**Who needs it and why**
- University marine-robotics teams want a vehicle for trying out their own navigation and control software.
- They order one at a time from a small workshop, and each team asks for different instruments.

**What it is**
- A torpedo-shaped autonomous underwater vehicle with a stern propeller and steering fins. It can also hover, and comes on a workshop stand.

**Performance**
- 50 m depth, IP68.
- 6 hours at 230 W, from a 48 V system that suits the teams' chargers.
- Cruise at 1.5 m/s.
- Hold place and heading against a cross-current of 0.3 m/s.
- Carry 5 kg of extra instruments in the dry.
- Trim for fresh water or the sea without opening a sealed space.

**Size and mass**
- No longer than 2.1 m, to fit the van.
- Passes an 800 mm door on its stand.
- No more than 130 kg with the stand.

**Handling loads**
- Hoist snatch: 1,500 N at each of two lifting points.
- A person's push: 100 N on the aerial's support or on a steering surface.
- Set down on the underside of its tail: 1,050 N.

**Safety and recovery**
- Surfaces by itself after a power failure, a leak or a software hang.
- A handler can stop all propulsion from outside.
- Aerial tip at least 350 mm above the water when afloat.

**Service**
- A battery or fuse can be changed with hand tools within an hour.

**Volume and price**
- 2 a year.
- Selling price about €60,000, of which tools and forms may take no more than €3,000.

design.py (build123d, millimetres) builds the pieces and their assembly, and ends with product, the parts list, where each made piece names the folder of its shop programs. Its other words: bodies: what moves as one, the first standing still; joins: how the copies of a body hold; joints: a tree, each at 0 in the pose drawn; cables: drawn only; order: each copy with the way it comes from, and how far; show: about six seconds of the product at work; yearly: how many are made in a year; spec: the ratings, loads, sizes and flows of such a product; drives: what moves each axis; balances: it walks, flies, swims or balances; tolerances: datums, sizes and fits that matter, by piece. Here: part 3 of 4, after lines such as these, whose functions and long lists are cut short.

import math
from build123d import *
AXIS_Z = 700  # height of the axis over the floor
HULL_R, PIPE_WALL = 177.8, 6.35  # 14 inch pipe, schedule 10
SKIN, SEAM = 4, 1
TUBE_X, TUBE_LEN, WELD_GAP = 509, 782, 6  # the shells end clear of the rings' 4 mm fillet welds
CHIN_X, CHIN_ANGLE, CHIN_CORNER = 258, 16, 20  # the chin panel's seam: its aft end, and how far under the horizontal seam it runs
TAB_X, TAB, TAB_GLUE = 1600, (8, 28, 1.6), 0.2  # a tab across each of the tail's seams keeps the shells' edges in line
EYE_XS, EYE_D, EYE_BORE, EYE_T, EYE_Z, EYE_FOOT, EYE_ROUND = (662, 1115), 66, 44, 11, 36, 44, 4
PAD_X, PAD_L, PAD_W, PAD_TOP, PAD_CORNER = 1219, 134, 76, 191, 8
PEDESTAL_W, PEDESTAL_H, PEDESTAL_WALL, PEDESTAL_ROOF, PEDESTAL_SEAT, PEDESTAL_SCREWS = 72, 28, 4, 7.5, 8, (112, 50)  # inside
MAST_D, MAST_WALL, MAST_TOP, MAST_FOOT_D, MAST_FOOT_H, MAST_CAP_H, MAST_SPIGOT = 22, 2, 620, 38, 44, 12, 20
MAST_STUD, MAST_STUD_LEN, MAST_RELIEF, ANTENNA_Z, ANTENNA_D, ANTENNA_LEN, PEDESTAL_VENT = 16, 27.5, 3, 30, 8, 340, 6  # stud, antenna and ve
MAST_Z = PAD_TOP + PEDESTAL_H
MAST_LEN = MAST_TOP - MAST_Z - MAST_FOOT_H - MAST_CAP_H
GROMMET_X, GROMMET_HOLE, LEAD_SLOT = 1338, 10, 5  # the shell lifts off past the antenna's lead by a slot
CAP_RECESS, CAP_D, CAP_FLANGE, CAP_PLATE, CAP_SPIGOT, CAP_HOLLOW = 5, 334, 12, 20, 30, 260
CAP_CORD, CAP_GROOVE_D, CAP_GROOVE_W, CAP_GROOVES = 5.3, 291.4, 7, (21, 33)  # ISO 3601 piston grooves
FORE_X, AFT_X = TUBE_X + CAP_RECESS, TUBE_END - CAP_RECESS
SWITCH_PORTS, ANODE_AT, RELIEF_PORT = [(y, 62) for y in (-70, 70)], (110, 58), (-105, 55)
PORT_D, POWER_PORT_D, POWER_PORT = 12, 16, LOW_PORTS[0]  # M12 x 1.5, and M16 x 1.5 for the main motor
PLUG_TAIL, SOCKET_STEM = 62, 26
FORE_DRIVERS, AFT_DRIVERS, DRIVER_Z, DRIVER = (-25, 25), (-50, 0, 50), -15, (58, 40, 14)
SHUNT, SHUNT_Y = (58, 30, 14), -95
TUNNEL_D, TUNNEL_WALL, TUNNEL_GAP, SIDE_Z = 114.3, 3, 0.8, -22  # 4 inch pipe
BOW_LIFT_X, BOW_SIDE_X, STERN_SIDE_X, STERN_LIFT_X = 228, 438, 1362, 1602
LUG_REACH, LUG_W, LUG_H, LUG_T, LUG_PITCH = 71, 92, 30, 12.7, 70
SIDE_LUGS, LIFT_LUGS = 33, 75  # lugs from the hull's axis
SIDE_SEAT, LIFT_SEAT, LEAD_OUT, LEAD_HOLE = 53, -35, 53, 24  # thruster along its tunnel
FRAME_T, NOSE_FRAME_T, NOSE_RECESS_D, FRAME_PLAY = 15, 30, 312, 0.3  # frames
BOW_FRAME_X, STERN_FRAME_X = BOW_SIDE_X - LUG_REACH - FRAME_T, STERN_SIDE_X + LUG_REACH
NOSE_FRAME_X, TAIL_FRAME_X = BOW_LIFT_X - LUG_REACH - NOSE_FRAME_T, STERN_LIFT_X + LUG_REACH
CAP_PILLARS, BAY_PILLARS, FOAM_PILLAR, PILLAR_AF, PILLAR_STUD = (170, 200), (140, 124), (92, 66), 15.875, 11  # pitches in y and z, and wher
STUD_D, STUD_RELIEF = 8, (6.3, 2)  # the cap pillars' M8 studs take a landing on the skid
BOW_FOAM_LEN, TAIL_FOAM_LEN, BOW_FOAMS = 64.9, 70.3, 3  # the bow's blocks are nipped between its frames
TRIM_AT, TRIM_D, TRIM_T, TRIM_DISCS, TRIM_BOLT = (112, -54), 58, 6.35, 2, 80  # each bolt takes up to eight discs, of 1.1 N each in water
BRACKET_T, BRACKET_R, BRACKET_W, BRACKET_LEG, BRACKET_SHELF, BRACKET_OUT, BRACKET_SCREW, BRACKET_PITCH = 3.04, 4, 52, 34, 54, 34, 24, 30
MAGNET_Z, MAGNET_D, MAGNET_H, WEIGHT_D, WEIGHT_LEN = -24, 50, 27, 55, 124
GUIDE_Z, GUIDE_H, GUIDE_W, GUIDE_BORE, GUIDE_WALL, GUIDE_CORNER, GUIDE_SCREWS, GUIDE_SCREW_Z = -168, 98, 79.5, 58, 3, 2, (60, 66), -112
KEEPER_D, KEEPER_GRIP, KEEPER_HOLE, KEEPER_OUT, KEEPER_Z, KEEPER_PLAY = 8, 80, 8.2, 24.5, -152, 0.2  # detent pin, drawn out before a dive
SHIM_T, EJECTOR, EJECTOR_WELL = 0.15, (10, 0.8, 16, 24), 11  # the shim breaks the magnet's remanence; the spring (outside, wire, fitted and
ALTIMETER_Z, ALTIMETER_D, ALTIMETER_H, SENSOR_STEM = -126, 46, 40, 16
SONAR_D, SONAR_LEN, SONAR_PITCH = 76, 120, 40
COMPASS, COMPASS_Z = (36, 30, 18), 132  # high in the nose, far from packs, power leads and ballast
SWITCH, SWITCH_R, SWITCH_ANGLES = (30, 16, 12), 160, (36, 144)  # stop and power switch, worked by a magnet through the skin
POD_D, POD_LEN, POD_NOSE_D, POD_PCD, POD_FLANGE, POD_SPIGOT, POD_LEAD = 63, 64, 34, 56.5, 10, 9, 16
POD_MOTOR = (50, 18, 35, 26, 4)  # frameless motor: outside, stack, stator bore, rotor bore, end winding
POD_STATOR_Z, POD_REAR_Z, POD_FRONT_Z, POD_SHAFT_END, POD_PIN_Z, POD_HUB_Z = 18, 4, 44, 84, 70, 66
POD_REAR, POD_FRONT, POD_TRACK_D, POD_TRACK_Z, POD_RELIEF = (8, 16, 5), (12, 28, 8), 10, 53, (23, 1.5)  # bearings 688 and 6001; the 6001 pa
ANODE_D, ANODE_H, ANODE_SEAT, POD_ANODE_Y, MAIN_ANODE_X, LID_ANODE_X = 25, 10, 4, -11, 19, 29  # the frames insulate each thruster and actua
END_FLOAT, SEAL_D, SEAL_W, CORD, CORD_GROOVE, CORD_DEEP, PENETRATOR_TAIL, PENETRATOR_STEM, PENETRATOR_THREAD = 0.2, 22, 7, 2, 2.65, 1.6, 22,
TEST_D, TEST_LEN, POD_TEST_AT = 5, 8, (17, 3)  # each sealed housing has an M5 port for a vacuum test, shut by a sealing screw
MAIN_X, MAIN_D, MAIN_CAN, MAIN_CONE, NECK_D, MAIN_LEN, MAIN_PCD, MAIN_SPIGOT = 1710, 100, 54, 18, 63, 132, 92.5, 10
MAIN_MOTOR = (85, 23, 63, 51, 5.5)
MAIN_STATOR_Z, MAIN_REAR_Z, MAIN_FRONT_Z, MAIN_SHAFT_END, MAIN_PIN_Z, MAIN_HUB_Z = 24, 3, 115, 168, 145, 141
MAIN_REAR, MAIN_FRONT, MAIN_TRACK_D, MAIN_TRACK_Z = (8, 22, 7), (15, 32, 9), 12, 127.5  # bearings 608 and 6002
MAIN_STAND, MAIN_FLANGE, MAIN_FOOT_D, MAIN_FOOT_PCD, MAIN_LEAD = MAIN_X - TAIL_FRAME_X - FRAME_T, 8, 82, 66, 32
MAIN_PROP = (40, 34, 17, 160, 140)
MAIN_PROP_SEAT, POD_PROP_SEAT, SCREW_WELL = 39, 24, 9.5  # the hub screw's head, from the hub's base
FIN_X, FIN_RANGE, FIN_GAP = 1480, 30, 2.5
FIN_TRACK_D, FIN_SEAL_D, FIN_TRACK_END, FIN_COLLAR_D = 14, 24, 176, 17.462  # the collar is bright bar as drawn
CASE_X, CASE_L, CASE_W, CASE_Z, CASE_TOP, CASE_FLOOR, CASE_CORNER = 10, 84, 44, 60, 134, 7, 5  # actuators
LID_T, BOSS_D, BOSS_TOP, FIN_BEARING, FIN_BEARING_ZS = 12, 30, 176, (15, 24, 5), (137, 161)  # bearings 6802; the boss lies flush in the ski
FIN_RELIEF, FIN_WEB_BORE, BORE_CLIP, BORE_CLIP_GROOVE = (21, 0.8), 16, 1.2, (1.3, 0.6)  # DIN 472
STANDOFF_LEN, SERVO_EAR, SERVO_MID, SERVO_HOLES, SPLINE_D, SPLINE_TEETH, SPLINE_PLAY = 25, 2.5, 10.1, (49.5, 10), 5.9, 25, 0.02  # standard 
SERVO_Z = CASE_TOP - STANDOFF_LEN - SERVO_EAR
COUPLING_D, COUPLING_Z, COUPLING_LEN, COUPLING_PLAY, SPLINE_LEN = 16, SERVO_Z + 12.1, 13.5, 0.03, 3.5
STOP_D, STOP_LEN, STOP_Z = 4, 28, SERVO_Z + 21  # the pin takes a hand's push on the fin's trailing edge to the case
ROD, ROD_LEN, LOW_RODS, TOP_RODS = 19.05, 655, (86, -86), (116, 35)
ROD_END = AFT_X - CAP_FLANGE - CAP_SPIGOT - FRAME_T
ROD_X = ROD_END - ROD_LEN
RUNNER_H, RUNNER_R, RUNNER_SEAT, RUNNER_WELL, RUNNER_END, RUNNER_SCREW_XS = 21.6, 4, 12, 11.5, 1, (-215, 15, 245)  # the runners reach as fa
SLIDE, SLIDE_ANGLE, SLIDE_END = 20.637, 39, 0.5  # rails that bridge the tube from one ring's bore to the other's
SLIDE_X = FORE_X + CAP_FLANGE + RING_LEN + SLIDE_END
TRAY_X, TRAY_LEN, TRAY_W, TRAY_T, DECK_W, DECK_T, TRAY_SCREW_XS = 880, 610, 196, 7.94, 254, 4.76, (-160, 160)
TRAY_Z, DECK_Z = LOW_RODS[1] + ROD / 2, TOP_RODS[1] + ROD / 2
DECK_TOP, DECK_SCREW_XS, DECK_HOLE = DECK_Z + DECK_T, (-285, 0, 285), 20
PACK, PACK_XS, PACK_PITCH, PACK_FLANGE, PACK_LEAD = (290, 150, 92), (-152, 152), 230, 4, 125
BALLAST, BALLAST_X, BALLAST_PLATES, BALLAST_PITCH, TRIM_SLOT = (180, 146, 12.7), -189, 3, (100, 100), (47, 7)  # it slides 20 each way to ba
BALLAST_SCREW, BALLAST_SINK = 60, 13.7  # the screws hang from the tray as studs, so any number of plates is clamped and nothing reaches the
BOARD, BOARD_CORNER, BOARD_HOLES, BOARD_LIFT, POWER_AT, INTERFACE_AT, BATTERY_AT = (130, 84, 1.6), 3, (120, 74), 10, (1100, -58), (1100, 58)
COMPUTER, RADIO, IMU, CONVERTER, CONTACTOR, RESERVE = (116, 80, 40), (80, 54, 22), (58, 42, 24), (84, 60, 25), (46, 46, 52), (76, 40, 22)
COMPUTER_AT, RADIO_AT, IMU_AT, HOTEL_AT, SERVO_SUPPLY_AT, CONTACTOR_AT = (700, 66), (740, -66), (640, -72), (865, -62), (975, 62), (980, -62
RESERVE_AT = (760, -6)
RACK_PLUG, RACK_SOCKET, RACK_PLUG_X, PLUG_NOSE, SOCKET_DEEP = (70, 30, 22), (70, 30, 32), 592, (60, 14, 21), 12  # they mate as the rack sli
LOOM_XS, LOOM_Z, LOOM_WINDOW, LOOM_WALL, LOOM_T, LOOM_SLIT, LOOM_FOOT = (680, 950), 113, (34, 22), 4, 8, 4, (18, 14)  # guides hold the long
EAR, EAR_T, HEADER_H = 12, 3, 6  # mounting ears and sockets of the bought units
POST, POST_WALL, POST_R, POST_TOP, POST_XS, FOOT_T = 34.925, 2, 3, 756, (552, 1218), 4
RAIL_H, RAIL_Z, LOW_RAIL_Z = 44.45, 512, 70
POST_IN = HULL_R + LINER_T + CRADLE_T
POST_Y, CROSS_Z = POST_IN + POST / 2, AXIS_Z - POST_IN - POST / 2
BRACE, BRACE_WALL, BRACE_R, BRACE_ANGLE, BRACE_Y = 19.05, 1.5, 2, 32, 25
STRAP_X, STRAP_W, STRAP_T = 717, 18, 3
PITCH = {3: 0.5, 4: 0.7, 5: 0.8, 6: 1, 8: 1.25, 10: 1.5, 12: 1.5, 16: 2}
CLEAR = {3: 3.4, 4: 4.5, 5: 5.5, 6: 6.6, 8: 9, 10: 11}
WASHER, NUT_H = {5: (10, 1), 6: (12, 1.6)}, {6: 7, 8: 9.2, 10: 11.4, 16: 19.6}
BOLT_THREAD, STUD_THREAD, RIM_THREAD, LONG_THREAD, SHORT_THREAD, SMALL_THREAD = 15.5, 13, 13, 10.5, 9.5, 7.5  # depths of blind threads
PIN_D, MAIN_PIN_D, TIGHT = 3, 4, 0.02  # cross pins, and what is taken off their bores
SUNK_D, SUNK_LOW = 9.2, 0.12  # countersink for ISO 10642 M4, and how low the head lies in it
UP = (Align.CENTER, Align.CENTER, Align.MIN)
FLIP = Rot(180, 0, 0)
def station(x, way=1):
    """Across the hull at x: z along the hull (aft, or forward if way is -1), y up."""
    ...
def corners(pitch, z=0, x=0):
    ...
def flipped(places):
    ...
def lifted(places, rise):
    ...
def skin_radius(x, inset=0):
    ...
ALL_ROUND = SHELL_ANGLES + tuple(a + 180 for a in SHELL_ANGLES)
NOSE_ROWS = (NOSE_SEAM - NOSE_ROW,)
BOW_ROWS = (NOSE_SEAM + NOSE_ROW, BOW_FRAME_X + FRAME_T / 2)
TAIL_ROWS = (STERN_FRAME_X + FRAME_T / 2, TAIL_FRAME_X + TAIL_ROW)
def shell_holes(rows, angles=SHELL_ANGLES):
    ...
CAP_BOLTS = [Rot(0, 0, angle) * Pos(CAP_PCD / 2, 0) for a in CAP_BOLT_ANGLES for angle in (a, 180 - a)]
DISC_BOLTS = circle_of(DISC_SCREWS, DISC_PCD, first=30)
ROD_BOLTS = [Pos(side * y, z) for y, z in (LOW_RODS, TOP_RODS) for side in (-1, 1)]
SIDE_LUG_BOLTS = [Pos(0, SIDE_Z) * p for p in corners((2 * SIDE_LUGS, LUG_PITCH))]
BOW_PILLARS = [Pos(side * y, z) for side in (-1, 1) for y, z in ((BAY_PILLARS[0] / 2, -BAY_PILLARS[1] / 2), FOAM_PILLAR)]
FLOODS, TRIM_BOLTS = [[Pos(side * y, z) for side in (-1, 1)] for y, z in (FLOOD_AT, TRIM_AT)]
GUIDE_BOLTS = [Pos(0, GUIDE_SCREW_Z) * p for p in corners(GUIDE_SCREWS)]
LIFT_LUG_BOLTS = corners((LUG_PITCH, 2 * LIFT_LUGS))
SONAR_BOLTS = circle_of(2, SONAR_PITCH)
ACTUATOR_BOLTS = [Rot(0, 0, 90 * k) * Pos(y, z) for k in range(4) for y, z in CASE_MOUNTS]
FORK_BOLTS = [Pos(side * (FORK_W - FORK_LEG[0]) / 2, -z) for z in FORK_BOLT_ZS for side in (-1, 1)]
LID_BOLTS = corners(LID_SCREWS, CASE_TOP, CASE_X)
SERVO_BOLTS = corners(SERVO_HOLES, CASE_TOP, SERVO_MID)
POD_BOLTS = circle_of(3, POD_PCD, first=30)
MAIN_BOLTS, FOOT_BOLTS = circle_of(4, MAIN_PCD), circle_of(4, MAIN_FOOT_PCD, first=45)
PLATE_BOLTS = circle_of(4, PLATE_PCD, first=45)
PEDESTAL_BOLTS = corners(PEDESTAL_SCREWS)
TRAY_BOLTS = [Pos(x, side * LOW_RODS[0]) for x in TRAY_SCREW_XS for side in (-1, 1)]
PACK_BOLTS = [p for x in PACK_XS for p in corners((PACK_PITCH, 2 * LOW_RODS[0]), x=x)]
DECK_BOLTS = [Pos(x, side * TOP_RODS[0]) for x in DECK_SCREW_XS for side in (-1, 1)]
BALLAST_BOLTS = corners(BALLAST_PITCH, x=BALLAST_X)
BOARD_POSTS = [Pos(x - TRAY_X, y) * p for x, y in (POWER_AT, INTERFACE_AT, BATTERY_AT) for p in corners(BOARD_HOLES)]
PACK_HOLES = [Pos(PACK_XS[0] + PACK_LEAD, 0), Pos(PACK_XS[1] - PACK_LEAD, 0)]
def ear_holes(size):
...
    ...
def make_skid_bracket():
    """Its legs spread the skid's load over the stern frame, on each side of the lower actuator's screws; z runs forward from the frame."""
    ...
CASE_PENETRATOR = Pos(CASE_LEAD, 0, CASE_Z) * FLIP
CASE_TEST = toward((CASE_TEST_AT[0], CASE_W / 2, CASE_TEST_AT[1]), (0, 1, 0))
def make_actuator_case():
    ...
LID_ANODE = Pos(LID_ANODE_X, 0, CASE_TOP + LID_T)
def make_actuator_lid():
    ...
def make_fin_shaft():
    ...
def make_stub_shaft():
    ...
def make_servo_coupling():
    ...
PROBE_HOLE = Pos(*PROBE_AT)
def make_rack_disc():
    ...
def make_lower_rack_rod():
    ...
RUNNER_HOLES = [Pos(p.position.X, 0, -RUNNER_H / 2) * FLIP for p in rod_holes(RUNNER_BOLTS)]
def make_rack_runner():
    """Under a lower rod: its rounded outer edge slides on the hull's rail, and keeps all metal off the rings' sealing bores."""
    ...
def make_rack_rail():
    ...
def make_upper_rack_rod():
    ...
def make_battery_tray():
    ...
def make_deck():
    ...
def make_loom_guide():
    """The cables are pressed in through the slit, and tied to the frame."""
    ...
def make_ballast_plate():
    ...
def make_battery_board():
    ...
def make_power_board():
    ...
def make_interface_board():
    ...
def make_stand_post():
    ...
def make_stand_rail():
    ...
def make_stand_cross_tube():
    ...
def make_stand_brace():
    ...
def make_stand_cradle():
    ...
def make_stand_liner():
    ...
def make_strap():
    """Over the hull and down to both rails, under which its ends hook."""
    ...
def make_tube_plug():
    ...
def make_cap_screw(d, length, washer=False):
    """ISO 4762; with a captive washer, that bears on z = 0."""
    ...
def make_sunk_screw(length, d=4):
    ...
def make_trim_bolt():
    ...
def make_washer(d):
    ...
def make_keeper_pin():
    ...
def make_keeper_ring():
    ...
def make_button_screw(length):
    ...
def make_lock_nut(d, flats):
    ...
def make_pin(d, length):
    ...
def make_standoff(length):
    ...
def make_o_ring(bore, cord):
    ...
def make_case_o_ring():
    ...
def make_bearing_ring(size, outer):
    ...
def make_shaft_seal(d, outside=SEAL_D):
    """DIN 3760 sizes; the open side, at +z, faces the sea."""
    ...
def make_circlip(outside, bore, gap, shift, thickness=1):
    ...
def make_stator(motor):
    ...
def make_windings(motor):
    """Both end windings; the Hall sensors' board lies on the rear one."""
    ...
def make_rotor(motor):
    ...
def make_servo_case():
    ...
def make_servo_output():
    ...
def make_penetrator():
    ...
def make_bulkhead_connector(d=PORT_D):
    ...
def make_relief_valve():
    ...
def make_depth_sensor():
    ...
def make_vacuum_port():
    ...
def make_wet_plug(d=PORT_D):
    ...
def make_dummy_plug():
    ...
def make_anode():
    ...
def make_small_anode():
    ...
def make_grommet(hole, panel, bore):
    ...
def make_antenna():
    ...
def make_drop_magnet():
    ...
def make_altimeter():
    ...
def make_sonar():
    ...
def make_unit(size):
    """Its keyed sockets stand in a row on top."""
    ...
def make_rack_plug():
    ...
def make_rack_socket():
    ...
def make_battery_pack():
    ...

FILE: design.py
def make_leak_probe():
    with BuildPart() as probe:
        with Locations((-10, 0)):
            Box(32, 12, EAR_T, align=UP)
        with Locations((-19, 0)):
            Box(14, 12, 8, align=UP)
        through(CLEAR[4], [Pos()], EAR_T)
    return probe.part


# Where the pieces stand

HULL, HERE = Pos(0, 0, AXIS_Z), [Pos()]


def across(x, way=1):
    return HULL * station(x, way)


def each(places, spots=HERE, z=0):
    """The same spots, raised by z, at every place."""
    return [place * spot * Pos(0, 0, z) for place in places for spot in spots]


def placed(piece, places):
    return [place * piece for place in places]


def screws_through(x, thickness, bolts, way):
    """Heads on a frame's aft (1) or forward (-1) face."""
    return each([across(x)], bolts, thickness) if way > 0 else each([across(x)], flipped(bolts))


POSTS = [Pos(x, side * POST_Y, FOOT_T) for x in POST_XS for side in (-1, 1)]
POST_PLUGS = lifted(POSTS, POST_TOP - 2 * FOOT_T) + flipped(POSTS)
RAILS = [Pos(0, side * POST_Y, z) * station(POST_XS[0] + POST / 2) for z in (LOW_RAIL_Z, RAIL_Z) for side in (-1, 1)]
CROSS_TUBES = [Pos(x, POST_IN, z) * Rot(90, 0, 0) for z in (LOW_RAIL_Z, CROSS_Z) for x in POST_XS]
BRACES = [Pos(x, 0, CROSS_Z - POST / 2) * Rot(0, 0, turn) * Pos(BRACE_Y, 0) * Rot(0, -BRACE_ANGLE, 0) * FLIP for x in POST_XS for turn in (-90, 90)]
CRADLES = [Pos(x, 0, AXIS_Z) for x in POST_XS]

CAPS = FORE_CAP, AFT_CAP = across(FORE_X, -1), across(AFT_X)
FORE_PORTS = dict(zip(("magnet", "bow side", "depth", "bow lift", "altimeter", "sonar", "compass", "switch", "power", "fore relief"), each([FORE_CAP], cap_ports(True))))
AFT_PORTS = dict(zip(("antenna", "stern side", "vacuum", "main", "charge", "stern lift", "port plane", "upper rudder", "lower rudder", "starboard plane", "aft relief"), each([AFT_CAP], cap_ports(False))))
PORTS = FORE_PORTS | AFT_PORTS
WET_LEADS = [name for name in PORTS if name not in ("depth", "charge", "vacuum", "main", "antenna", "fore relief", "aft relief")]  # those with the common plug
PLUGS = [PORTS[name] for name in WET_LEADS]
SOCKETS = PLUGS + [PORTS["charge"]]
DRIVERS = dict(zip(("bow lift", "bow side", "main", "stern side", "stern lift"), each([FORE_CAP], driver_places(FORE_DRIVERS)) + each([AFT_CAP], driver_places(AFT_DRIVERS))))
ANODES = each(CAPS, [Pos(*ANODE_AT)])
EYES = [HULL * Pos(x, EYE_T / 2, HULL_R) * Rot(90, 0, 0) for x in EYE_XS]
PAD, MAST = HULL * Pos(PAD_X, 0, PAD_TOP), HULL * Pos(PAD_X, 0, MAST_Z)

DISCS = across(ROD_END), across(ROD_X - FRAME_T)
TRAY, DECK = HULL * Pos(TRAY_X, 0, TRAY_Z), HULL * Pos(TRAY_X, 0, DECK_Z)
PACKS = [TRAY * Pos(x, 0, TRAY_T) * Rot(0, 0, turn) for x, turn in zip(PACK_XS, (0, 180))]
BALLAST_NUTS = flipped(each([TRAY], BALLAST_BOLTS, -BALLAST_PLATES * BALLAST[2]))
RUNNERS = [HULL * Pos(ROD_X, side * LOW_RODS[0], LOW_RODS[1] - (ROD + RUNNER_H) / 2) for side in (-1, 1)]
SLIDES = [HULL * Rot(side * SLIDE_ANGLE, 0, 0) * Pos(SLIDE_X, 0, SLIDE / 2 - math.sqrt((HULL_R - PIPE_WALL) ** 2 - SLIDE**2 / 4)) for side in (-1, 1)]
PROBES = DISCS[0] * PROBE_HOLE * FLIP, DISCS[1] * PROBE_HOLE * Pos(0, 0, FRAME_T)
ROD_SCREWS = screws_through(ROD_END, FRAME_T, ROD_BOLTS, 1) + screws_through(ROD_X - FRAME_T, FRAME_T, ROD_BOLTS, -1)


def both_sides(xs, length):
    return [across(x) for x in xs] + [across(x + length, -1) for x in xs]


def on_deck(at, lift=0):
    return HULL * Pos(*at, DECK_TOP + lift)


THRUSTERS = ("bow lift", "bow side", "stern side", "stern lift")
# The stern's side tunnel is turned end for end, so that the two side thrusters balance across the hull
TUNNELS = [HULL * Pos(BOW_LIFT_X, 0, 0), *[HULL * Pos(x, 0, SIDE_Z) * Rot(0, 0, turn) * Rot(90, 0, 0) for x, turn in ((BOW_SIDE_X, 0), (STERN_SIDE_X, 180))], HULL * Pos(STERN_LIFT_X, 0, 0)]
SEATS, LUG_ZS, LUG_TURNS = (LIFT_SEAT, SIDE_SEAT, SIDE_SEAT, LIFT_SEAT), (LIFT_LUGS, SIDE_LUGS, SIDE_LUGS, LIFT_LUGS), (180, 180, 180, 0)
LUGS = [place * Rot(0, 0, turn) * Pos(0, 0, side * z - LUG_T / 2) for place, z, turn in zip(TUNNELS, LUG_ZS, LUG_TURNS) for side in (-1, 1)]
PODS = [place * Pos(0, 0, seat) for place, seat in zip(TUNNELS, SEATS)]
LEAD_HOLES = [place * lead_hole(seat) for place, seat in zip(TUNNELS, SEATS)]
VANE_SCREWS = each(PODS, vane_holes(TUNNEL_D, -POD_FLANGE / 2))
MAIN = across(MAIN_X)
GROOVE_MID = GROOVE_Z + CORD_GROOVE / 2

FINS = ("upper rudder", "port plane", "lower rudder", "starboard plane")
ACTUATORS = [HULL * Pos(FIN_X, 0, 0) * Rot(90 * k, 0, 0) for k in range(4)]
FIN_SCREWS = each(ACTUATORS, [FIN_SCREW], -SUNK_LOW)
PENETRATORS = each(PODS, [POD_PENETRATOR]) + [MAIN * MAIN_PENETRATOR] + each(ACTUATORS, [CASE_PENETRATOR])
UNIT_ANODES = each(PODS, [POD_ANODE]) + [MAIN * MAIN_ANODE] + each(ACTUATORS, [LID_ANODE])
TEST_PLUGS = each(PODS, [POD_TEST]) + [MAIN * MAIN_TEST] + each(ACTUATORS, [CASE_TEST])

BRACKETS = HULL * Pos(BOW_FRAME_X, 0, MAGNET_Z) * Rot(0, 0, 90), HULL * Pos(BOW_FRAME_X + FRAME_T, 0, ALTIMETER_Z) * Rot(0, 0, -90)
DROP_MAGNET, ALTIMETER = each(BRACKETS, [Pos(0, BRACKET_OUT)])
GUIDE, WEIGHT = HULL * Pos(DROP_X, 0, GUIDE_Z), HULL * Pos(DROP_X, 0, WEIGHT_Z)
SWITCHES = each([across(BOW_FRAME_X)], SWITCH_PLACES, FRAME_T)
NOSE_PLATE_X = NOSE_FRAME_X + NOSE_FRAME_T - FRAME_T
TRIMS = each([across(NOSE_PLATE_X, -1), across(STERN_FRAME_X + FRAME_T)], TRIM_BOLTS)
FRAME_SCREW_SETS = {"bow frame": (BOW_FRAME_X, corners(CAP_PILLARS), -1), "bow pillars": (BOW_FRAME_X, BOW_PILLARS, 1), "bow side": (BOW_FRAME_X, SIDE_LUG_BOLTS, -1),
                    "nose frame": (NOSE_PLATE_X, BOW_PILLARS, -1), "bow lift": (NOSE_PLATE_X, LIFT_LUG_BOLTS, -1),
                    "stern frame": (STERN_FRAME_X, corners(CAP_PILLARS), 1), "tail pillars": (STERN_FRAME_X, corners(BAY_PILLARS), -1), "stern side": (STERN_FRAME_X, SIDE_LUG_BOLTS, 1),
                    "tail frame": (TAIL_FRAME_X, corners(BAY_PILLARS), 1), "stern lift": (TAIL_FRAME_X, LIFT_LUG_BOLTS, 1), "main": (TAIL_FRAME_X, FOOT_BOLTS, -1),
                    "guide": (BOW_FRAME_X, GUIDE_BOLTS, 1), "skid": (STERN_FRAME_X, FORK_BOLTS, 1)}

FRAME_SCREWS = [place for x, bolts, way in FRAME_SCREW_SETS.values() for place in screws_through(x, FRAME_T, bolts, way)]
LAPS = [HULL * Pos(CHIN_X, 0, 0) * Rot(angle - 90, 0, 0) for angle in LAP_ANGLES]
TABS = [HULL * Pos(TAB_X, side * skin_radius(TAB_X), 0) * Rot(0, 0, side * (90 - TAB_SLOPE)) * Rot(90, 0, 0) * Pos(TAB_GLUE, 0) for side in (-1, 1)]
SHELL_SCREWS = each([HULL], shell_holes(NOSE_ROWS + BOW_ROWS + TAIL_ROWS, ALL_ROUND), -SUNK_LOW) + each(LAPS, [LAP_HOLE], SKIN - SUNK_LOW)


def along_x(x, z):
    """A pin that starts at x and lies across a shaft."""
    return [Pos(x, 0, z) * Rot(0, 90, 0)]


if __name__ == "__main__":
    assembly = Compound(children=[
        *placed(make_stand_post(), POSTS),  # Stand post
        *placed(make_stand_rail(), RAILS),  # Stand rail
        *placed(make_stand_cross_tube(), CROSS_TUBES),  # Stand cross tube
        *placed(make_stand_brace(), BRACES),  # Stand brace
        *placed(make_stand_cradle(), CRADLES),  # Stand cradle
        *placed(make_stand_liner(), CRADLES),  # Stand liner
        *placed(make_tube_plug(), POST_PLUGS),  # Stand plug
        HULL * Pos(STRAP_X, 0, 0) * make_strap(),  # Stand strap-1

        across(TUBE_X) * make_pressure_tube(),  # Pressure tube-1
        *placed(make_end_ring(), each(CAPS, z=-CAP_FLANGE)),  # End ring
        *placed(make_lifting_eye(), EYES),  # Lifting eye
        PAD * make_mast_pad(),  # Mast pad-1
        *placed(make_rack_rail(), SLIDES),  # Rack rail
        FORE_CAP * make_fore_cap(),  # Fore cap-1
        AFT_CAP * make_aft_cap(),  # Aft cap-1
        *placed(make_o_ring(290, CAP_CORD), each(CAPS, [Pos(0, 0, -z) for z in CAP_GROOVES])),  # Cap O-ring
        *placed(make_cap_screw(6, 25), each(CAPS, CAP_BOLTS)),  # Cap bolt
        *placed(make_bulkhead_connector(), SOCKETS),  # Bulkhead connector
        *placed(make_wet_plug(), PLUGS),  # Cable plug
        PORTS["charge"] * make_dummy_plug(),  # Dummy plug-1
        PORTS["main"] * make_bulkhead_connector(POWER_PORT_D),  # Power connector-1
        PORTS["main"] * make_wet_plug(POWER_PORT_D),  # Power plug-1
        PORTS["antenna"] * make_bulkhead_connector(),  # Coaxial connector-1
        PORTS["antenna"] * make_wet_plug(),  # Coaxial plug-1
        *placed(make_relief_valve(), [PORTS["fore relief"], PORTS["aft relief"]]),  # Relief valve
        PORTS["depth"] * make_depth_sensor(),  # Depth sensor-1
        PORTS["vacuum"] * make_vacuum_port(),  # Vacuum port-1
        *placed(make_anode(), ANODES),  # Anode
        *placed(make_cap_screw(6, 16), lifted(ANODES, 6)),  # Anode screw
        *placed(make_unit(DRIVER), DRIVERS.values()),  # Motor driver
        *placed(make_cap_screw(4, 10), each(DRIVERS.values(), ear_holes(DRIVER), EAR_T)),  # Driver screw
        AFT_CAP * SHUNT_PLACE * make_unit(SHUNT),  # Shunt regulator-1
        *placed(make_cap_screw(4, 10), each([AFT_CAP * SHUNT_PLACE], ear_holes(SHUNT), EAR_T)),  # Regulator screw
        FORE_CAP * SOCKET_PLACE * make_rack_socket(),  # Rack socket-1
        *placed(make_cap_screw(4, 10), each([FORE_CAP * SOCKET_PLACE], ear_holes(RACK_SOCKET), EAR_T)),  # Rack socket screw

        *placed(make_rack_disc(), DISCS),  # Rack disc
        *placed(make_lower_rack_rod(), [HULL * Pos(ROD_X, side * LOW_RODS[0], LOW_RODS[1]) for side in (-1, 1)]),  # Lower rack rod
        *placed(make_upper_rack_rod(), [HULL * Pos(ROD_X, side * TOP_RODS[0], TOP_RODS[1]) for side in (-1, 1)]),  # Upper rack rod
        *placed(make_cap_screw(6, 30, washer=True), ROD_SCREWS),  # Rod screw
        *placed(make_cap_screw(6, 30, washer=True), screws_through(ROD_END, FRAME_T, DISC_BOLTS, -1)),  # Disc screw
        *placed(make_rack_runner(), RUNNERS),  # Rack runner
        *placed(make_cap_screw(5, 25, washer=True), each(RUNNERS, RUNNER_HOLES, RUNNER_SEAT - RUNNER_H)),  # Runner screw
        *placed(make_leak_probe(), PROBES),  # Leak probe
        *placed(make_cap_screw(4, 12), lifted(PROBES, EAR_T)),  # Probe screw
        TRAY * make_battery_tray(),  # Battery tray-1
        *placed(make_cap_screw(6, 25), each([TRAY], TRAY_BOLTS, TRAY_T)),  # Tray screw
        *placed(make_ballast_plate(), [TRAY * Pos(BALLAST_X, 0, -(k + 1) * BALLAST[2]) for k in range(BALLAST_PLATES)]),  # Ballast plate
        *placed(make_sunk_screw(BALLAST_SCREW, 6), each([TRAY], BALLAST_BOLTS, TRAY_T - SUNK_LOW)),  # Ballast screw
        *placed(make_washer(6), BALLAST_NUTS),  # Ballast washer
        *placed(make_lock_nut(6, 10), lifted(BALLAST_NUTS, WASHER[6][1])),  # Ballast nut
        *placed(make_battery_pack(), PACKS),  # Battery pack
        *placed(make_cap_screw(6, 25), each([TRAY], PACK_BOLTS, TRAY_T + PACK_FLANGE)),  # Battery screw
        DECK * make_deck(),  # Deck-1
        *placed(make_grommet(DECK_HOLE, DECK_T, 15), each([DECK], PACK_HOLES, DECK_T)),  # Deck grommet
        *placed(make_cap_screw(4, 12), each([DECK], DECK_BOLTS, DECK_T)),  # Deck screw
        on_deck(COMPUTER_AT) * make_unit(COMPUTER),  # Computer-1
        on_deck(RADIO_AT) * make_unit(RADIO),  # Radio-1
        on_deck(IMU_AT) * make_unit(IMU),  # Inertial unit-1
        on_deck(HOTEL_AT) * make_unit(CONVERTER),  # Hotel converter-1
        on_deck(SERVO_SUPPLY_AT) * make_unit(CONVERTER),  # Servo converter-1
        on_deck(CONTACTOR_AT) * make_unit(CONTACTOR),  # Contactor-1
        on_deck(RESERVE_AT) * make_unit(RESERVE),  # Reserve battery-1
        *placed(make_loom_guide(), [on_deck((x, 0)) for x in LOOM_XS]),  # Loom guide
        *placed(make_cap_screw(4, 8), each([DECK], UNIT_BOLTS, DECK_T + EAR_T)),  # Unit screw
        DECK * Pos(0, 0, DECK_T) * PLUG_PLACE * make_rack_plug(),  # Rack plug-1
        *placed(make_cap_screw(4, 8), each([DECK], PLUG_BOLTS, DECK_T + EAR_T)),  # Rack plug screw
        *placed(make_standoff(BOARD_LIFT), each([DECK], BOARD_POSTS, DECK_T)),  # Board standoff
        on_deck(POWER_AT, BOARD_LIFT) * make_power_board(),  # Power board-1
        on_deck(INTERFACE_AT, BOARD_LIFT) * make_interface_board(),  # Interface board-1
        on_deck(BATTERY_AT, BOARD_LIFT) * make_battery_board(),  # Battery board-1
        *placed(make_cap_screw(3, 6), each([DECK], BOARD_POSTS, DECK_T + BOARD_LIFT + BOARD[2])),  # Board screw

        *placed(make_cap_pillar(), each(CAPS, corners(CAP_PILLARS))),  # Cap pillar
        *placed(make_bow_pillar(), each([across(NOSE_PLATE_X + FRAME_T)], BOW_PILLARS)),  # Bow pillar
        *placed(make_tail_pillar(), each([across(STERN_FRAME_X + FRAME_T)], corners(BAY_PILLARS))),  # Tail pillar
        across(NOSE_FRAME_X) * make_nose_frame(),  # Nose frame-1
        across(BOW_FRAME_X) * make_bow_frame(),  # Bow frame-1
        across(STERN_FRAME_X) * make_stern_frame(),  # Stern frame-1
        across(TAIL_FRAME_X) * make_tail_frame(),  # Tail frame-1
        *placed(make_cap_screw(6, 30, washer=True), FRAME_SCREWS),  # Frame screw
        *placed(make_bow_foam(), both_sides(BOW_FOAM_XS, BOW_FOAM_LEN)),  # Bow foam
        *placed(make_large_tail_foam(), both_sides(TAIL_FOAM_XS[:1], TAIL_FOAM_LEN)),  # Large tail foam
        *placed(make_small_tail_foam(), both_sides(TAIL_FOAM_XS[1:], TAIL_FOAM_LEN)),  # Small tail foam
        *placed(make_trim_bolt(), flipped(lifted(TRIMS, -FRAME_T))),  # Trim bolt
        *placed(make_trim_disc(), each(TRIMS, [Pos(0, 0, k * TRIM_T) for k in range(TRIM_DISCS)])),  # Trim disc
        *placed(make_lock_nut(8, 13), lifted(TRIMS, TRIM_DISCS * TRIM_T)),  # Trim nut
        *placed(make_sensor_bracket(), BRACKETS),  # Sensor bracket
        *placed(make_cap_screw(6, 16), each(BRACKETS, BRACKET_FOOT_HOLES)),  # Bracket screw
        DROP_MAGNET * make_drop_magnet(),  # Drop magnet-1
        WEIGHT * Pos(0, 0, WEIGHT_LEN) * make_magnet_shim(),  # Magnet shim-1
        WEIGHT * make_drop_weight(),  # Drop weight-1
        WEIGHT * Pos(0, 0, WEIGHT_LEN - EJECTOR[2]) * make_ejector_spring(),  # Ejector spring-1
        GUIDE * make_weight_guide(),  # Weight guide-1
        GUIDE * KEEPER_SEAT * make_keeper_pin(),  # Keeper pin-1
        GUIDE * KEEPER_SEAT * make_keeper_ring(),  # Keeper ring-1
        ALTIMETER * make_altimeter(),  # Altimeter-1
        *placed(make_lock_nut(10, 16), lifted([DROP_MAGNET, ALTIMETER], BRACKET_T)),  # Stem nut
        SWITCHES[0] * make_unit(SWITCH),  # Magnetic stop switch-1
        SWITCHES[1] * make_unit(SWITCH),  # Magnetic power switch-1
        *placed(make_cap_screw(4, 12), each(SWITCHES, ear_holes(SWITCH), EAR_T)),  # Switch screw
        across(NOSE_PLATE_X, -1) * make_sonar(),  # Sonar-1
        *placed(make_cap_screw(6, 30, washer=True), screws_through(NOSE_PLATE_X, FRAME_T, SONAR_BOLTS, 1)),  # Sonar screw
        across(NOSE_PLATE_X, -1) * COMPASS_PLACE * make_unit(COMPASS),  # Compass-1
        *placed(make_cap_screw(4, 16), each([across(NOSE_PLATE_X, -1)], COMPASS_BOLTS, EAR_T)),  # Compass screw

        TUNNELS[0] * make_bow_vertical_tunnel(),  # Bow vertical tunnel-1
        *placed(make_side_tunnel(), TUNNELS[1:3]),  # Side tunnel
        TUNNELS[3] * make_stern_vertical_tunnel(),  # Stern vertical tunnel-1
        *placed(make_tunnel_lug(), LUGS),  # Tunnel lug
        *placed(make_grommet(LEAD_HOLE, 4.5, 6.5), LEAD_HOLES),  # Tunnel grommet
        *placed(make_button_screw(12), VANE_SCREWS),  # Vane screw
        *placed(make_thruster_housing(), PODS),  # Thruster housing
        *placed(make_thruster_cap(), PODS),  # Thruster cap
        *placed(make_o_ring(46, CORD), lifted(PODS, GROOVE_MID)),  # Thruster O-ring
        *placed(make_cap_screw(3, 16), flipped(each(PODS, POD_BOLTS, -POD_FLANGE))),  # Thruster cap screw
        *placed(make_stator(POD_MOTOR), lifted(PODS, POD_STATOR_Z)),  # Thruster stator
        *placed(make_windings(POD_MOTOR), lifted(PODS, POD_STATOR_Z)),  # Thruster windings
        *placed(make_rotor(POD_MOTOR), lifted(PODS, POD_STATOR_Z)),  # Thruster rotor
        *placed(make_thruster_shaft(), PODS),  # Thruster shaft
        *placed(make_bearing_ring(POD_REAR, False), lifted(PODS, POD_REAR_Z)),  # Thruster rear bearing inner ring
        *placed(make_bearing_ring(POD_REAR, True), lifted(PODS, POD_REAR_Z)),  # Thruster rear bearing outer ring
        *placed(make_bearing_ring(POD_FRONT, False), lifted(PODS, POD_FRONT_Z)),  # Thruster front bearing inner ring
        *placed(make_bearing_ring(POD_FRONT, True), lifted(PODS, POD_FRONT_Z)),  # Thruster front bearing outer ring
        *placed(make_shaft_seal(POD_TRACK_D), lifted(PODS, POD_LEN - SEAL_W)),  # Thruster shaft seal
        *placed(make_pin(PIN_D, 20), each(PODS, along_x(-10, POD_PIN_Z))),  # Drive pin
        *placed(make_tunnel_propeller(), lifted(PODS, POD_HUB_Z)),  # Tunnel propeller
        *placed(make_cap_screw(5, 12), lifted(PODS, POD_HUB_Z + POD_PROP_SEAT)),  # Tunnel hub screw
        *placed(make_penetrator(), PENETRATORS),  # Penetrator
        *placed(make_small_anode(), UNIT_ANODES),  # Unit anode
        *placed(make_cap_screw(4, 10), lifted(UNIT_ANODES, ANODE_SEAT)),  # Unit anode screw
        *placed(make_cap_screw(TEST_D, TEST_LEN), TEST_PLUGS),  # Test port screw

        MAIN * make_main_housing(),  # Main housing-1
        MAIN * make_main_cap(),  # Main cap-1
        MAIN * Pos(0, 0, GROOVE_MID) * make_o_ring(81, CORD),  # Main O-ring-1
        *placed(make_cap_screw(4, 16), flipped(each([MAIN], MAIN_BOLTS, -MAIN_FLANGE))),  # Main cap screw
        MAIN * Pos(0, 0, MAIN_STATOR_Z) * make_stator(MAIN_MOTOR),  # Main stator-1
        MAIN * Pos(0, 0, MAIN_STATOR_Z) * make_windings(MAIN_MOTOR),  # Main windings-1
        MAIN * Pos(0, 0, MAIN_STATOR_Z) * make_rotor(MAIN_MOTOR),  # Main rotor-1
        MAIN * make_rotor_hub(),  # Rotor hub-1
        MAIN * make_main_shaft(),  # Main shaft-1
        MAIN * Pos(0, 0, MAIN_REAR_Z) * make_bearing_ring(MAIN_REAR, False),  # Main rear bearing inner ring-1
        MAIN * Pos(0, 0, MAIN_REAR_Z) * make_bearing_ring(MAIN_REAR, True),  # Main rear bearing outer ring-1
        MAIN * Pos(0, 0, MAIN_FRONT_Z) * make_bearing_ring(MAIN_FRONT, False),  # Main front bearing inner ring-1
        MAIN * Pos(0, 0, MAIN_FRONT_Z) * make_bearing_ring(MAIN_FRONT, True),  # Main front bearing outer ring-1
        MAIN * Pos(0, 0, MAIN_CLIP_Z) * make_circlip(17.9, 14.3, 2, 0.4),  # Shaft circlip-1
        MAIN * make_seal_plate(),  # Seal plate-1
        MAIN * Pos(0, 0, PLATE_GROOVE_Z + CORD_GROOVE / 2) * make_o_ring(28, CORD),  # Plate O-ring-1
        *placed(make_sunk_screw(16), each([MAIN], PLATE_BOLTS, PLATE_TOP - SUNK_LOW)),  # Plate screw
        MAIN * Pos(0, 0, PLATE_TOP - SEAL_W) * make_shaft_seal(MAIN_TRACK_D),  # Main shaft seal-1
        *placed(make_pin(MAIN_PIN_D, 20), each([MAIN], along_x(-10, MAIN_PIN_Z))),  # Main drive pin
        MAIN * Pos(0, 0, MAIN_HUB_Z) * make_main_propeller(),  # Main propeller-1
        MAIN * Pos(0, 0, MAIN_HUB_Z + MAIN_PROP[1]) * make_hub_cone(),  # Hub cone-1
        MAIN * Pos(0, 0, MAIN_HUB_Z + MAIN_PROP_SEAT) * make_cap_screw(5, 20),  # Main hub screw-1

        *placed(make_actuator_case(), ACTUATORS),  # Actuator case
        *placed(make_actuator_lid(), ACTUATORS),  # Actuator lid
        *placed(make_case_o_ring(), lifted(ACTUATORS, CASE_TOP - CORD_DEEP / 2)),  # Actuator O-ring
        *placed(make_cap_screw(4, 20), each(ACTUATORS, LID_BOLTS, LID_T)),  # Lid screw
        *placed(make_cap_screw(5, 25, washer=True), screws_through(STERN_FRAME_X, FRAME_T, ACTUATOR_BOLTS, -1)),  # Actuator screw
        *placed(make_standoff(STANDOFF_LEN), each(ACTUATORS, flipped(SERVO_BOLTS))),  # Servo standoff
        *placed(make_servo_case(), lifted(ACTUATORS, SERVO_Z)),  # Servo case
        *placed(make_servo_output(), lifted(ACTUATORS, SERVO_Z)),  # Servo output
        *placed(make_cap_screw(3, 8), each(ACTUATORS, flipped(SERVO_BOLTS), CASE_TOP - SERVO_Z)),  # Servo screw
        *placed(make_servo_coupling(), lifted(ACTUATORS, COUPLING_Z)),  # Servo coupling
        *placed(make_pin(STOP_D, STOP_LEN), each(ACTUATORS, along_x(-COUPLING_D / 2, STOP_Z))),  # Stop pin
        *placed(make_fin_shaft(), ACTUATORS[:2] + ACTUATORS[3:]),  # Fin shaft
        ACTUATORS[2] * make_stub_shaft(),  # Stub shaft-1
        *placed(make_bearing_ring(FIN_BEARING, False), each(ACTUATORS, [Pos(0, 0, z) for z in FIN_BEARING_ZS])),  # Fin bearing inner ring
        *placed(make_bearing_ring(FIN_BEARING, True), each(ACTUATORS, [Pos(0, 0, z) for z in FIN_BEARING_ZS])),  # Fin bearing outer ring
        *placed(make_circlip(25.2, 20.8, 6, -0.4, BORE_CLIP), lifted(ACTUATORS, FIN_BEARING_ZS[0] - BORE_CLIP)),  # Bore circlip
        *placed(make_shaft_seal(FIN_TRACK_D, FIN_SEAL_D), lifted(ACTUATORS, BOSS_TOP - SEAL_W)),  # Fin shaft seal
        *placed(make_fin(), ACTUATORS[:2] + ACTUATORS[3:]),  # Fin
        ACTUATORS[2] * make_stub_rudder(),  # Stub rudder-1
        ACTUATORS[2] * make_rudder_skid(),  # Rudder skid-1
        across(STERN_FRAME_X, -1) * make_skid_bracket(),  # Skid bracket-1
        ACTUATORS[2] * SKID_SCREW * make_cap_screw(8, 25),  # Skid screw-1
        *placed(make_sunk_screw(12), FIN_SCREWS),  # Fin screw

        HULL * NOSE_CAP_AT * make_nose_cap(),  # Nose cap-1
        HULL * make_upper_bow_shell(),  # Upper bow shell-1
        HULL * FLIP * make_lower_bow_shell(),  # Lower bow shell-1
        *placed(make_chin_lap(), LAPS),  # Chin lap
        HULL * FLIP * make_chin_panel(),  # Chin panel-1
        HULL * make_upper_tail_shell(),  # Upper tail shell-1
        HULL * FLIP * make_lower_tail_shell(),  # Lower tail shell-1
        *placed(make_seam_tab(), TABS),  # Seam tab
        *placed(make_sunk_screw(16), SHELL_SCREWS),  # Shell screw
        HULL * Pos(GROMMET_X, 0, HULL_R) * make_grommet(GROMMET_HOLE, SKIN, 5),  # Antenna grommet-1
        PAD * make_pedestal(),  # Pedestal-1
        *placed(make_cap_screw(4, 16), each([PAD], PEDESTAL_BOLTS, PEDESTAL_SEAT)),  # Pedestal screw
        MAST * make_mast_base(),  # Mast base-1
        MAST * Pos(0, 0, -PEDESTAL_ROOF) * FLIP * make_lock_nut(MAST_STUD, 24),  # Mast nut-1
        MAST * Pos(0, 0, ANTENNA_Z) * make_antenna(),  # Antenna-1
        MAST * Pos(0, 0, MAST_FOOT_H) * make_mast_tube(),  # Mast tube-1
        MAST * Pos(0, 0, MAST_FOOT_H + MAST_LEN) * make_mast_cap(),  # Mast cap-1
    ])


# Pieces

ALUMINIUM, STAINLESS, STEEL, ACETAL = "aluminium 6061-T6", "stainless steel 316", "mild steel S235", "acetal (POM)"
YELLOW, RED = "#f3b60c paint", "#d92226 paint"


def made(material, finish, *names, **more):
    return {name: {"folder": name.lower().replace(" ", "_"), "material": material, "finish": finish, **more} for name in names}


def bought(what, *names, **more):
    return {name: {"bought": what, **more} for name in names}


def unit(what, material, finish, grams, *names, **more):
    return bought(what, *names, material=material, finish=finish, grams=grams, **more)


def fastener(size, *names):
    return bought(size, *names, material=STAINLESS, finish="stainless steel")


def thread(male, d, start, end, pitch=None, at=(0, 0)):
    return {"male": male, "d": d, "pitch": pitch or PITCH[d], "from": [*at, start], "to": [*at, end]}


def washer_screw(d, length, grams, *names):
    return unit(f"socket cap screw M{d} x {length} with captive washer, stainless A4", STAINLESS, "stainless steel", grams, *names, threads=[thread(True, d, 0, WASHER[d][1] - length)])


def standoff(length, grams, name):
    return unit(f"hexagon standoff M3 x {length}, male-female", "brass", "nickel", grams, name, threads=[thread(True, 3, 0, -6), thread(False, 3, length, length - 7)])


def frameless_motor(what, name, stator, windings, rotor):
    return unit(what, "laminated silicon steel", "steel", stator, f"{name} stator") | unit(what, "copper, potted", "copper", windings, f"{name} windings") \
        | unit(what, "steel ring with neodymium magnets", "nickel", rotor, f"{name} rotor")

def bearing(size, name):
    return bought(f"BEARING {size}", f"{name} inner ring", f"{name} outer ring")


def shaft_seal(d, outside, *names):
    return unit(f"rotary shaft seal {d} x {outside} x {SEAL_W}, pressure type 10 bar, NBR, stainless spring", "rubber NBR", "black rubber", 4.6, *names)


PORT_THREAD, PLUG_THREAD, SLEEVE_THREAD = thread(True, PORT_D, 0, -SOCKET_STEM), thread(False, 16, 12, 26, 1.5), thread(True, 16, 12, 26, 1.5)
KEEPER = f"detent pin {KEEPER_D} x {KEEPER_GRIP} with ring, stainless, 30 kN double shear"
STEM_THREAD = thread(True, 10, 0, SENSOR_STEM)
SERVO = "servo standard 65 g, digital, 7.4 V, 3.2 N m, metal gears 275:1, output potentiometer"

PIECES = {
    **made("ASA", YELLOW, "Nose cap", "Upper bow shell", "Lower bow shell", "Chin panel", "Upper tail shell", "Lower tail shell"),
    **made("ASA", "white plastic", "Chin lap"),
    **made(ALUMINIUM, YELLOW, "Pressure tube", "End ring", "Lifting eye", "Mast pad"),
    **made(ALUMINIUM, "anodised aluminium", "Fore cap", "Aft cap", threads=[thread(False, STUD_D, 0, -STUD_THREAD, at=(p.position.X, p.position.Y)) for p in corners(CAP_PILLARS)]),
    **made(ALUMINIUM, "anodised aluminium", "Cap pillar", threads=[thread(True, STUD_D, -STUD_RELIEF[1], -PILLAR_STUD)]),
    **made(ALUMINIUM, "anodised aluminium", "Bow pillar", "Tail pillar", "Bow vertical tunnel", "Side tunnel", "Stern vertical tunnel", "Tunnel lug", "Thruster housing", "Thruster cap",
           "Tunnel propeller", "Main housing", "Main cap", "Seal plate", "Main propeller", "Hub cone", "Actuator case", "Actuator lid", "Rack rail"),
    **made(ALUMINIUM, "aluminium", "Rotor hub", "Lower rack rod", "Upper rack rod", "Battery tray", "Deck"),
    **made("aluminium 5052-H32", "anodised aluminium", "Sensor bracket"),
    **made(STAINLESS, "stainless steel", "Thruster shaft", "Main shaft", "Fin shaft", "Stub shaft", "Trim disc"),
    **made("brass C360", "brass", "Servo coupling"),
    **made(ACETAL, "white plastic", "Nose frame", "Bow frame", "Stern frame", "Tail frame", "Rack disc", "Rack runner", "Weight guide"),
    **made("foam", "#d9a066 plastic", "Bow foam", "Large tail foam", "Small tail foam"),  # rigid closed-cell PVC, 80 kg/m3, cut for fresh water
    **made("PA12", RED, "Fin", "Stub rudder"),
    **made(ALUMINIUM, "black anodised aluminium", "Rudder skid"),
    **made("PA12", YELLOW, "Pedestal"),
    **made(ALUMINIUM, RED, "Mast base", threads=[thread(True, MAST_STUD, -MAST_RELIEF, -MAST_STUD_LEN)]),
    **made("phenolic laminate", RED, "Mast tube"),
    **made("PVC", RED, "Mast cap"),
    **made(STEEL, "zinc steel", "Ballast plate", "Drop weight"),
    **made(STEEL, "#a3a8ad paint", "Stand post", "Stand rail", "Stand cross tube", "Stand brace", "Stand cradle"),
    **made("rubber EPDM", "black rubber", "Stand liner"),
    **made("FR4", "green plastic", "Battery board", "Power board", "Interface board"),
    **made(ALUMINIUM, "anodised aluminium", "Skid bracket"),
    **made("ASA", YELLOW, "Seam tab"),
    **made("PA12", "white plastic", "Loom guide"),
    **made("PET", "white plastic", "Magnet shim"),
    **made("stainless steel 304", "stainless steel", "Ejector spring"),

    **frameless_motor("frameless brushless motor 50 x 18, 48 V, 0.54 N m, with Hall sensors", "Thruster", 89.1, 52, 59.6),
    **frameless_motor("frameless brushless motor 85 x 23, 48 V, 2.4 N m, with Hall sensors", "Main", 290.6, 173.5, 191.2),
    **unit(SERVO, "PA6-GF30", "black plastic", 63.8, "Servo case"),
    **unit(SERVO, "brass", "brass", 1.2, "Servo output"),
    **bearing(688, "Thruster rear bearing"), **bearing(6001, "Thruster front bearing"), **bearing(6802, "Fin bearing"),
    **bearing(608, "Main rear bearing"), **bearing(6002, "Main front bearing"),
    **unit("shaft circlip DIN 471 15 x 1", "spring steel", "blackened steel", 0.7, "Shaft circlip", flexible=True),
    **unit("bore circlip DIN 472 24 x 1.2", "spring steel", "blackened steel", 1.4, "Bore circlip", flexible=True),
    **shaft_seal(POD_TRACK_D, SEAL_D, "Thruster shaft seal"), **shaft_seal(FIN_TRACK_D, FIN_SEAL_D, "Fin shaft seal"), **shaft_seal(MAIN_TRACK_D, SEAL_D, "Main shaft seal"),
    **bought("ORING 290x5.3", "Cap O-ring", material="rubber NBR"), **bought("ORING 46x2", "Thruster O-ring", material="rubber NBR"),
    **bought("ORING 81x2", "Main O-ring", material="rubber NBR"), **bought("ORING 28x2", "Plate O-ring", material="rubber NBR"),
    **unit("O-ring 56 x 2, NBR", "rubber NBR", "black rubber", 0.7, "Actuator O-ring"),
    **unit("split rubber grommet for a 24 mm hole, 4.5 mm panel, 6 mm cable", "rubber EPDM", "black rubber", 4.5, "Tunnel grommet"),  # it bends to the pipe; drawn flat
    **unit("split rubber grommet for a 10 mm hole, 4 mm panel", "rubber EPDM", "black rubber", 0.7, "Antenna grommet"),
    **unit("split rubber grommet for a 20 mm hole, 5 mm panel", "rubber EPDM", "black rubber", 1.9, "Deck grommet"),
    **unit("potted cable penetrator M10 with O-ring", "aluminium", "black anodised aluminium", 9, "Penetrator", threads=[thread(True, 10, 0, -PENETRATOR_STEM)]),
    **unit("underwater bulkhead connector M12 x 1.5 with O-ring, keyed, 8 contacts, 5 A", STAINLESS, "stainless steel", 55, "Bulkhead connector", threads=[PORT_THREAD, SLEEVE_THREAD]),
    **unit("underwater cable plug with locking sleeve, keyed, 8 contacts, 5 A", "polyurethane", "black plastic", 22, "Cable plug", threads=[PLUG_THREAD]),
    **unit("underwater bulkhead connector M16 x 1.5 with O-ring, keyed, 3 contacts of 25 A and 5 for signals", STAINLESS, "stainless steel", 95, "Power connector",
           threads=[thread(True, POWER_PORT_D, 0, -SOCKET_STEM, 1.5), thread(True, 20, 12, 26, 1.5)]),
    **unit("underwater cable plug with locking sleeve, keyed, 3 contacts of 25 A and 5 for signals", "polyurethane", "black plastic", 34, "Power plug", threads=[thread(False, 20, 12, 26, 1.5)]),
    **unit("underwater coaxial bulkhead connector M12 x 1.5 with O-ring, 50 ohm", STAINLESS, "stainless steel", 55, "Coaxial connector", threads=[PORT_THREAD, SLEEVE_THREAD]),
    **unit("underwater coaxial plug with locking sleeve, 50 ohm", "polyurethane", "black plastic", 22, "Coaxial plug", threads=[PLUG_THREAD]),
    **unit("underwater dummy plug with locking sleeve", "polyurethane", "black plastic", 14, "Dummy plug", threads=[PLUG_THREAD]),
    **unit("depth sensor 30 bar, I2C, M12 x 1.5 with O-ring", "aluminium", "black anodised aluminium", 16, "Depth sensor", threads=[PORT_THREAD]),
    **unit("latching magnetic reed switch 12 V 1 A, potted, with a lead", "acetal", "red plastic", 14, "Magnetic stop switch"),
    **unit("latching magnetic reed changeover switch 12 V 1 A, potted, with a lead", "acetal", "red plastic", 14, "Magnetic power switch"),
    **unit("vacuum test port M12 x 1.5 with check valve and O-ring cap", "aluminium", "black anodised aluminium", 20, "Vacuum port", threads=[PORT_THREAD]),
    **unit("underwater pressure relief valve M12 x 1.5 with O-ring, opens at 0.3 bar, with a knob to vent by hand", STAINLESS, "stainless steel", 45, "Relief valve", threads=[PORT_THREAD]),
    **unit("zinc disc anode 40 mm", "zinc", "zinc", 92, "Anode"),
    **unit("zinc disc anode 25 mm", "zinc", "zinc", 26, "Unit anode"),
    **unit(KEEPER, "stainless steel 304", "stainless steel", 38.7, "Keeper pin"), **unit(KEEPER, "stainless steel 304", "stainless steel", 1.5, "Keeper ring"),
    **unit("blind-mate drawer connector plug, 37 ways of 7.5 A, on bushes that float 2 mm", "PBT-GF30", "green plastic", 70, "Rack plug"),
    **unit("blind-mate drawer connector socket, 37 ways of 7.5 A, 6 mm of wipe", "PBT-GF30", "green plastic", 65, "Rack socket"),
    **unit("braking shunt regulator for 48 V drives, clamps at 57 V, 20 A peak, with its own resistor", "aluminium", "black anodised aluminium", 70, "Shunt regulator"),
    **unit("brushless motor driver 48 V, 15 A, 30 A peak, Hall inputs, pulse command, speed and current telemetry", "aluminium", "black anodised aluminium", 70, "Motor driver"),
    **unit("lithium-ion battery pack 48 V 17.5 Ah with protection circuit and thermistor", "lithium-ion cells in a case", "blue plastic", 5000, "Battery pack"),
    **unit("lithium-ion backup supply 12 V 19 Wh with charger, changeover, inhibit input, protection circuit and thermistor", "lithium-ion cells in a case", "blue plastic", 135, "Reserve battery"),
    **unit("fanless single-board computer 12 V 10 W, cased", "aluminium", "black anodised aluminium", 380, "Computer"),
    **unit("radio modem and satellite receiver 12 V 3 W", "aluminium", "anodised aluminium", 110, "Radio"),
    **unit("inertial measurement unit 5 V 1 W", "aluminium", "orange paint", 65, "Inertial unit"),
    **unit("three-axis compass sensor 12 V 0.5 W, potted, with a lead", "polyurethane", "black plastic", 32, "Compass"),
    **unit("DC-DC converter 48 V to 12 V 10 A, with remote on-off input", "aluminium", "anodised aluminium", 240, "Hotel converter"),
    **unit("DC-DC converter 48 V to 7.4 V 16 A", "aluminium", "anodised aluminium", 240, "Servo converter"),
    **unit("DC contactor 48 V 50 A, coil 12 V 3 W", "PBT-GF30", "black plastic", 190, "Contactor"),
    **unit("leak probe with a limp two-wire sensing tail", "ABS", "blue plastic", 4, "Leak probe"),
    **unit("electric holding magnet 12 V 3 W 200 N, 60 N across a gap of 0.35, sealed, M10 stem", "steel", "nickel", 330, "Drop magnet", threads=[STEM_THREAD]),
    **unit("echo sounder altimeter 12 V 1 W, M10 stem", "acetal", "black plastic", 110, "Altimeter", threads=[STEM_THREAD]),
    **unit("forward scanning sonar 12 V 5 W", "aluminium and polyurethane", "black plastic", 750, "Sonar", threads=[thread(False, 6, 0, 17, at=(side * SONAR_PITCH / 2, 0)) for side in (-1, 1)]),
    **unit("radio and satellite rod antenna, sealed", "glass fibre", "black plastic", 30, "Antenna"),
    **unit("rubber tie-down strap 18 x 3 with end hooks", "rubber EPDM", "black rubber", 80, "Stand strap"),
    **unit("tube plug for 35 x 35 x 2 square tube", "LDPE", "grey plastic", 6.3, "Stand plug"),

    **washer_screw(6, 30, 9.6, "Frame screw", "Rod screw", "Disc screw", "Sonar screw"), **washer_screw(5, 25, 5.6, "Actuator screw", "Runner screw"),
    **fastener(f"ISO10642 M6x{BALLAST_SCREW}", "Ballast screw"), **fastener("ISO7089 M6", "Ballast washer"), **fastener("ISO7040 M6", "Ballast nut"),
    **fastener(f"ISO4017 M8x{TRIM_BOLT}", "Trim bolt"), **fastener("ISO7040 M8", "Trim nut"),
    **standoff(BOARD_LIFT, 2.3, "Board standoff"), **standoff(STANDOFF_LEN, 5.6, "Servo standoff"),
    **fastener("ISO4762 M6x25", "Cap bolt", "Battery screw", "Tray screw"), **fastener("ISO4762 M6x16", "Anode screw", "Bracket screw"),
    **fastener("ISO4762 M5x20", "Main hub screw"), **fastener("ISO4762 M5x12", "Tunnel hub screw"),
    **fastener("ISO4762 M4x20", "Lid screw"), **fastener("ISO4762 M4x16", "Main cap screw", "Pedestal screw", "Compass screw"), **fastener("ISO4762 M4x12", "Deck screw", "Probe screw", "Switch screw"),
    **fastener("ISO4762 M4x10", "Driver screw", "Regulator screw", "Rack socket screw", "Unit anode screw"), **fastener("ISO4762 M4x8", "Unit screw", "Rack plug screw"),
    **fastener("ISO4762 M3x16", "Thruster cap screw"), **fastener("ISO4762 M3x8", "Servo screw"), **fastener("ISO4762 M3x6", "Board screw"),
    **bought("ISO10642 M4x16", "Shell screw", material=STAINLESS, finish=YELLOW),  # heads painted with the shells
    **fastener("ISO10642 M4x12", "Fin screw"), **fastener("ISO10642 M4x16", "Plate screw"), **fastener("ISO7380 M4x12", "Vane screw"),
    **fastener("ISO4762 M8x25", "Skid screw"), **fastener("ISO7040 M10", "Stem nut"), **fastener("ISO7040 M16", "Mast nut"),
    **fastener("ISO2338 3x20", "Drive pin"), **fastener("ISO2338 4x20", "Main drive pin"),
    **unit(f"hardened dowel pin ISO 8734 {STOP_D} x {STOP_LEN}", "bearing steel 100Cr6", "steel", 2.7, "Stop pin"),
    **unit(f"socket cap sealing screw M{TEST_D} x {TEST_LEN} with an O-ring under its head, stainless A4", STAINLESS, "stainless steel", 3.1, "Test port screw", threads=[thread(True, TEST_D, 0, -TEST_LEN)]),
}


# Bodies, joins and joints

def nth(k, *names):
    return [f"{name}-{k}" for name in names]


def lot(name, count, k=1):
    """The kth lot of so many copies."""
    return [f"{name}-{(k - 1) * count + n}" for n in range(1, count + 1)]


def numbers(vector):
    return [round(v, 3) + 0 for v in vector]


def heading(place, way=(0, 0, 1)):
    return numbers((place * Pos(*way)).position - place.position)


def hinge(name, place, z, **more):
    return {"name": name, "type": "hinge", "on": "hull", "moves": name, "at": numbers((place * Pos(0, 0, z)).position), "axis": heading(place), **more}


FOUR = (1, 2, 3, 4)
TUNNEL_COPIES = ("Bow vertical tunnel-1", "Side tunnel-1", "Side tunnel-2", "Stern vertical tunnel-1")
FIN_SHAFTS = ("Fin shaft-1", "Fin shaft-2", "Stub shaft-1", "Fin shaft-3")
FIN_COPIES = ("Fin-1", "Fin-2", "Stub rudder-1", "Fin-3")

BODIES = {"hull": ["Pressure tube-1"],
          "propeller": ["Main drive pin-1", *nth(1, "Main shaft", "Rotor hub", "Main rotor", "Main rear bearing inner ring", "Main front bearing inner ring", "Shaft circlip", "Main propeller", "Hub cone", "Main hub screw")]}
JOINTS = [hinge("propeller", MAIN, MAIN_FRONT_Z)]
DRIVES = [{"joint": "propeller", "by": ["Main stator-1", "Main rotor-1"], "rated": 2.4, "peak": 6.7, "speed": 8400, "brake": False}]
JOINS = [["Main stator-1", "Main housing-1", "glue"], ["Main rotor-1", "Rotor hub-1", "glue"], ["Main shaft seal-1", "Seal plate-1", "press"],
         ["Rotor hub-1", "Main shaft-1", "press"],  # heated and shrunk on
         ["Main drive pin-1", "Main shaft-1", "press"], ["Main rear bearing inner ring-1", "Main shaft-1", "press"], ["Main front bearing inner ring-1", "Main shaft-1", "press"]]

for k, name, pod, tunnel_copy in zip(FOUR, THRUSTERS, PODS, TUNNEL_COPIES):
    BODIES[name] = nth(k, "Thruster shaft", "Thruster rotor", "Thruster rear bearing inner ring", "Thruster front bearing inner ring", "Drive pin", "Tunnel propeller", "Tunnel hub screw")
    JOINTS.append(hinge(name, pod, POD_FRONT_Z))
    DRIVES.append({"joint": name, "by": nth(k, "Thruster stator", "Thruster rotor"), "rated": 0.54, "peak": 1.2, "speed": 12600, "brake": False})
    JOINS += [[*nth(k, "Thruster stator", "Thruster housing"), "glue"], [*nth(k, "Thruster rotor", "Thruster shaft"), "glue"]]
    JOINS += [[*nth(k, "Thruster shaft seal", "Thruster housing"), "press"]]
    JOINS += [[*nth(k, piece, "Thruster shaft"), "press"] for piece in ("Thruster rear bearing inner ring", "Thruster front bearing inner ring", "Drive pin")]
    JOINS += [[lug, tunnel_copy, "weld"] for lug in lot("Tunnel lug", 2, k)]

for k, name, actuator, shaft, blade in zip(FOUR, FINS, ACTUATORS, FIN_SHAFTS, FIN_COPIES):
    BODIES[name] = [shaft, blade] + nth(k, "Servo output", "Servo coupling", "Stop pin", "Fin screw") + lot("Fin bearing inner ring", 2, k)
    JOINTS.append(hinge(name, actuator, FIN_BEARING_ZS[1], range=[-FIN_RANGE, FIN_RANGE]))
    DRIVES.append({"joint": name, "by": nth(k, "Servo case", "Servo output"), "rated": 1, "peak": 3.2, "speed": 60, "brake": False})
    JOINS += [[*nth(k, "Fin shaft seal", "Actuator lid"), "press"], [f"Stop pin-{k}", shaft, "press"], [*nth(k, "Stop pin", "Servo coupling"), "press"]]
    JOINS += [[ring, shaft, "press"] for ring in lot("Fin bearing inner ring", 2, k)]

for end in (1, 2):
    posts = lot("Stand post", 2, end)
    JOINS += [[post, f"Stand cross tube-{end + level}", "weld"] for post in posts for level in (0, 2)]
    JOINS += [[post, f"Stand rail-{side + level}", "weld"] for side, post in zip((1, 2), posts) for level in (0, 2)]
    JOINS += [[brace, other, "weld"] for brace, post in zip(lot("Stand brace", 2, end), posts) for other in (post, f"Stand cross tube-{end + 2}")]
    JOINS += [[f"Stand cradle-{end}", other, "weld"] for other in (*posts, f"Stand cross tube-{end + 2}")]
    JOINS += [[*nth(end, "Stand liner", "Stand cradle"), "glue"], ["Pressure tube-1", f"Stand liner-{end}", "rests"]]
    JOINS += [[piece, "Pressure tube-1", "weld"] for piece in nth(end, "End ring", "Lifting eye")]
    JOINS += [[f"Rack rail-{end}", "Pressure tube-1", "glue"], [f"Chin lap-{end}", "Lower bow shell-1", "glue"], [f"Seam tab-{end}", "Lower tail shell-1", "glue"]]
JOINS += [[f"Stand plug-{k + level}", f"Stand post-{k}", "press"] for k in FOUR for level in (0, 4)]
JOINS += [[ring, cap, "press"] for k, cap in enumerate(("Fore cap-1", "Aft cap-1"), 1) for ring in lot("Cap O-ring", 2, k)]  # stretched into their grooves and squeezed by the rings
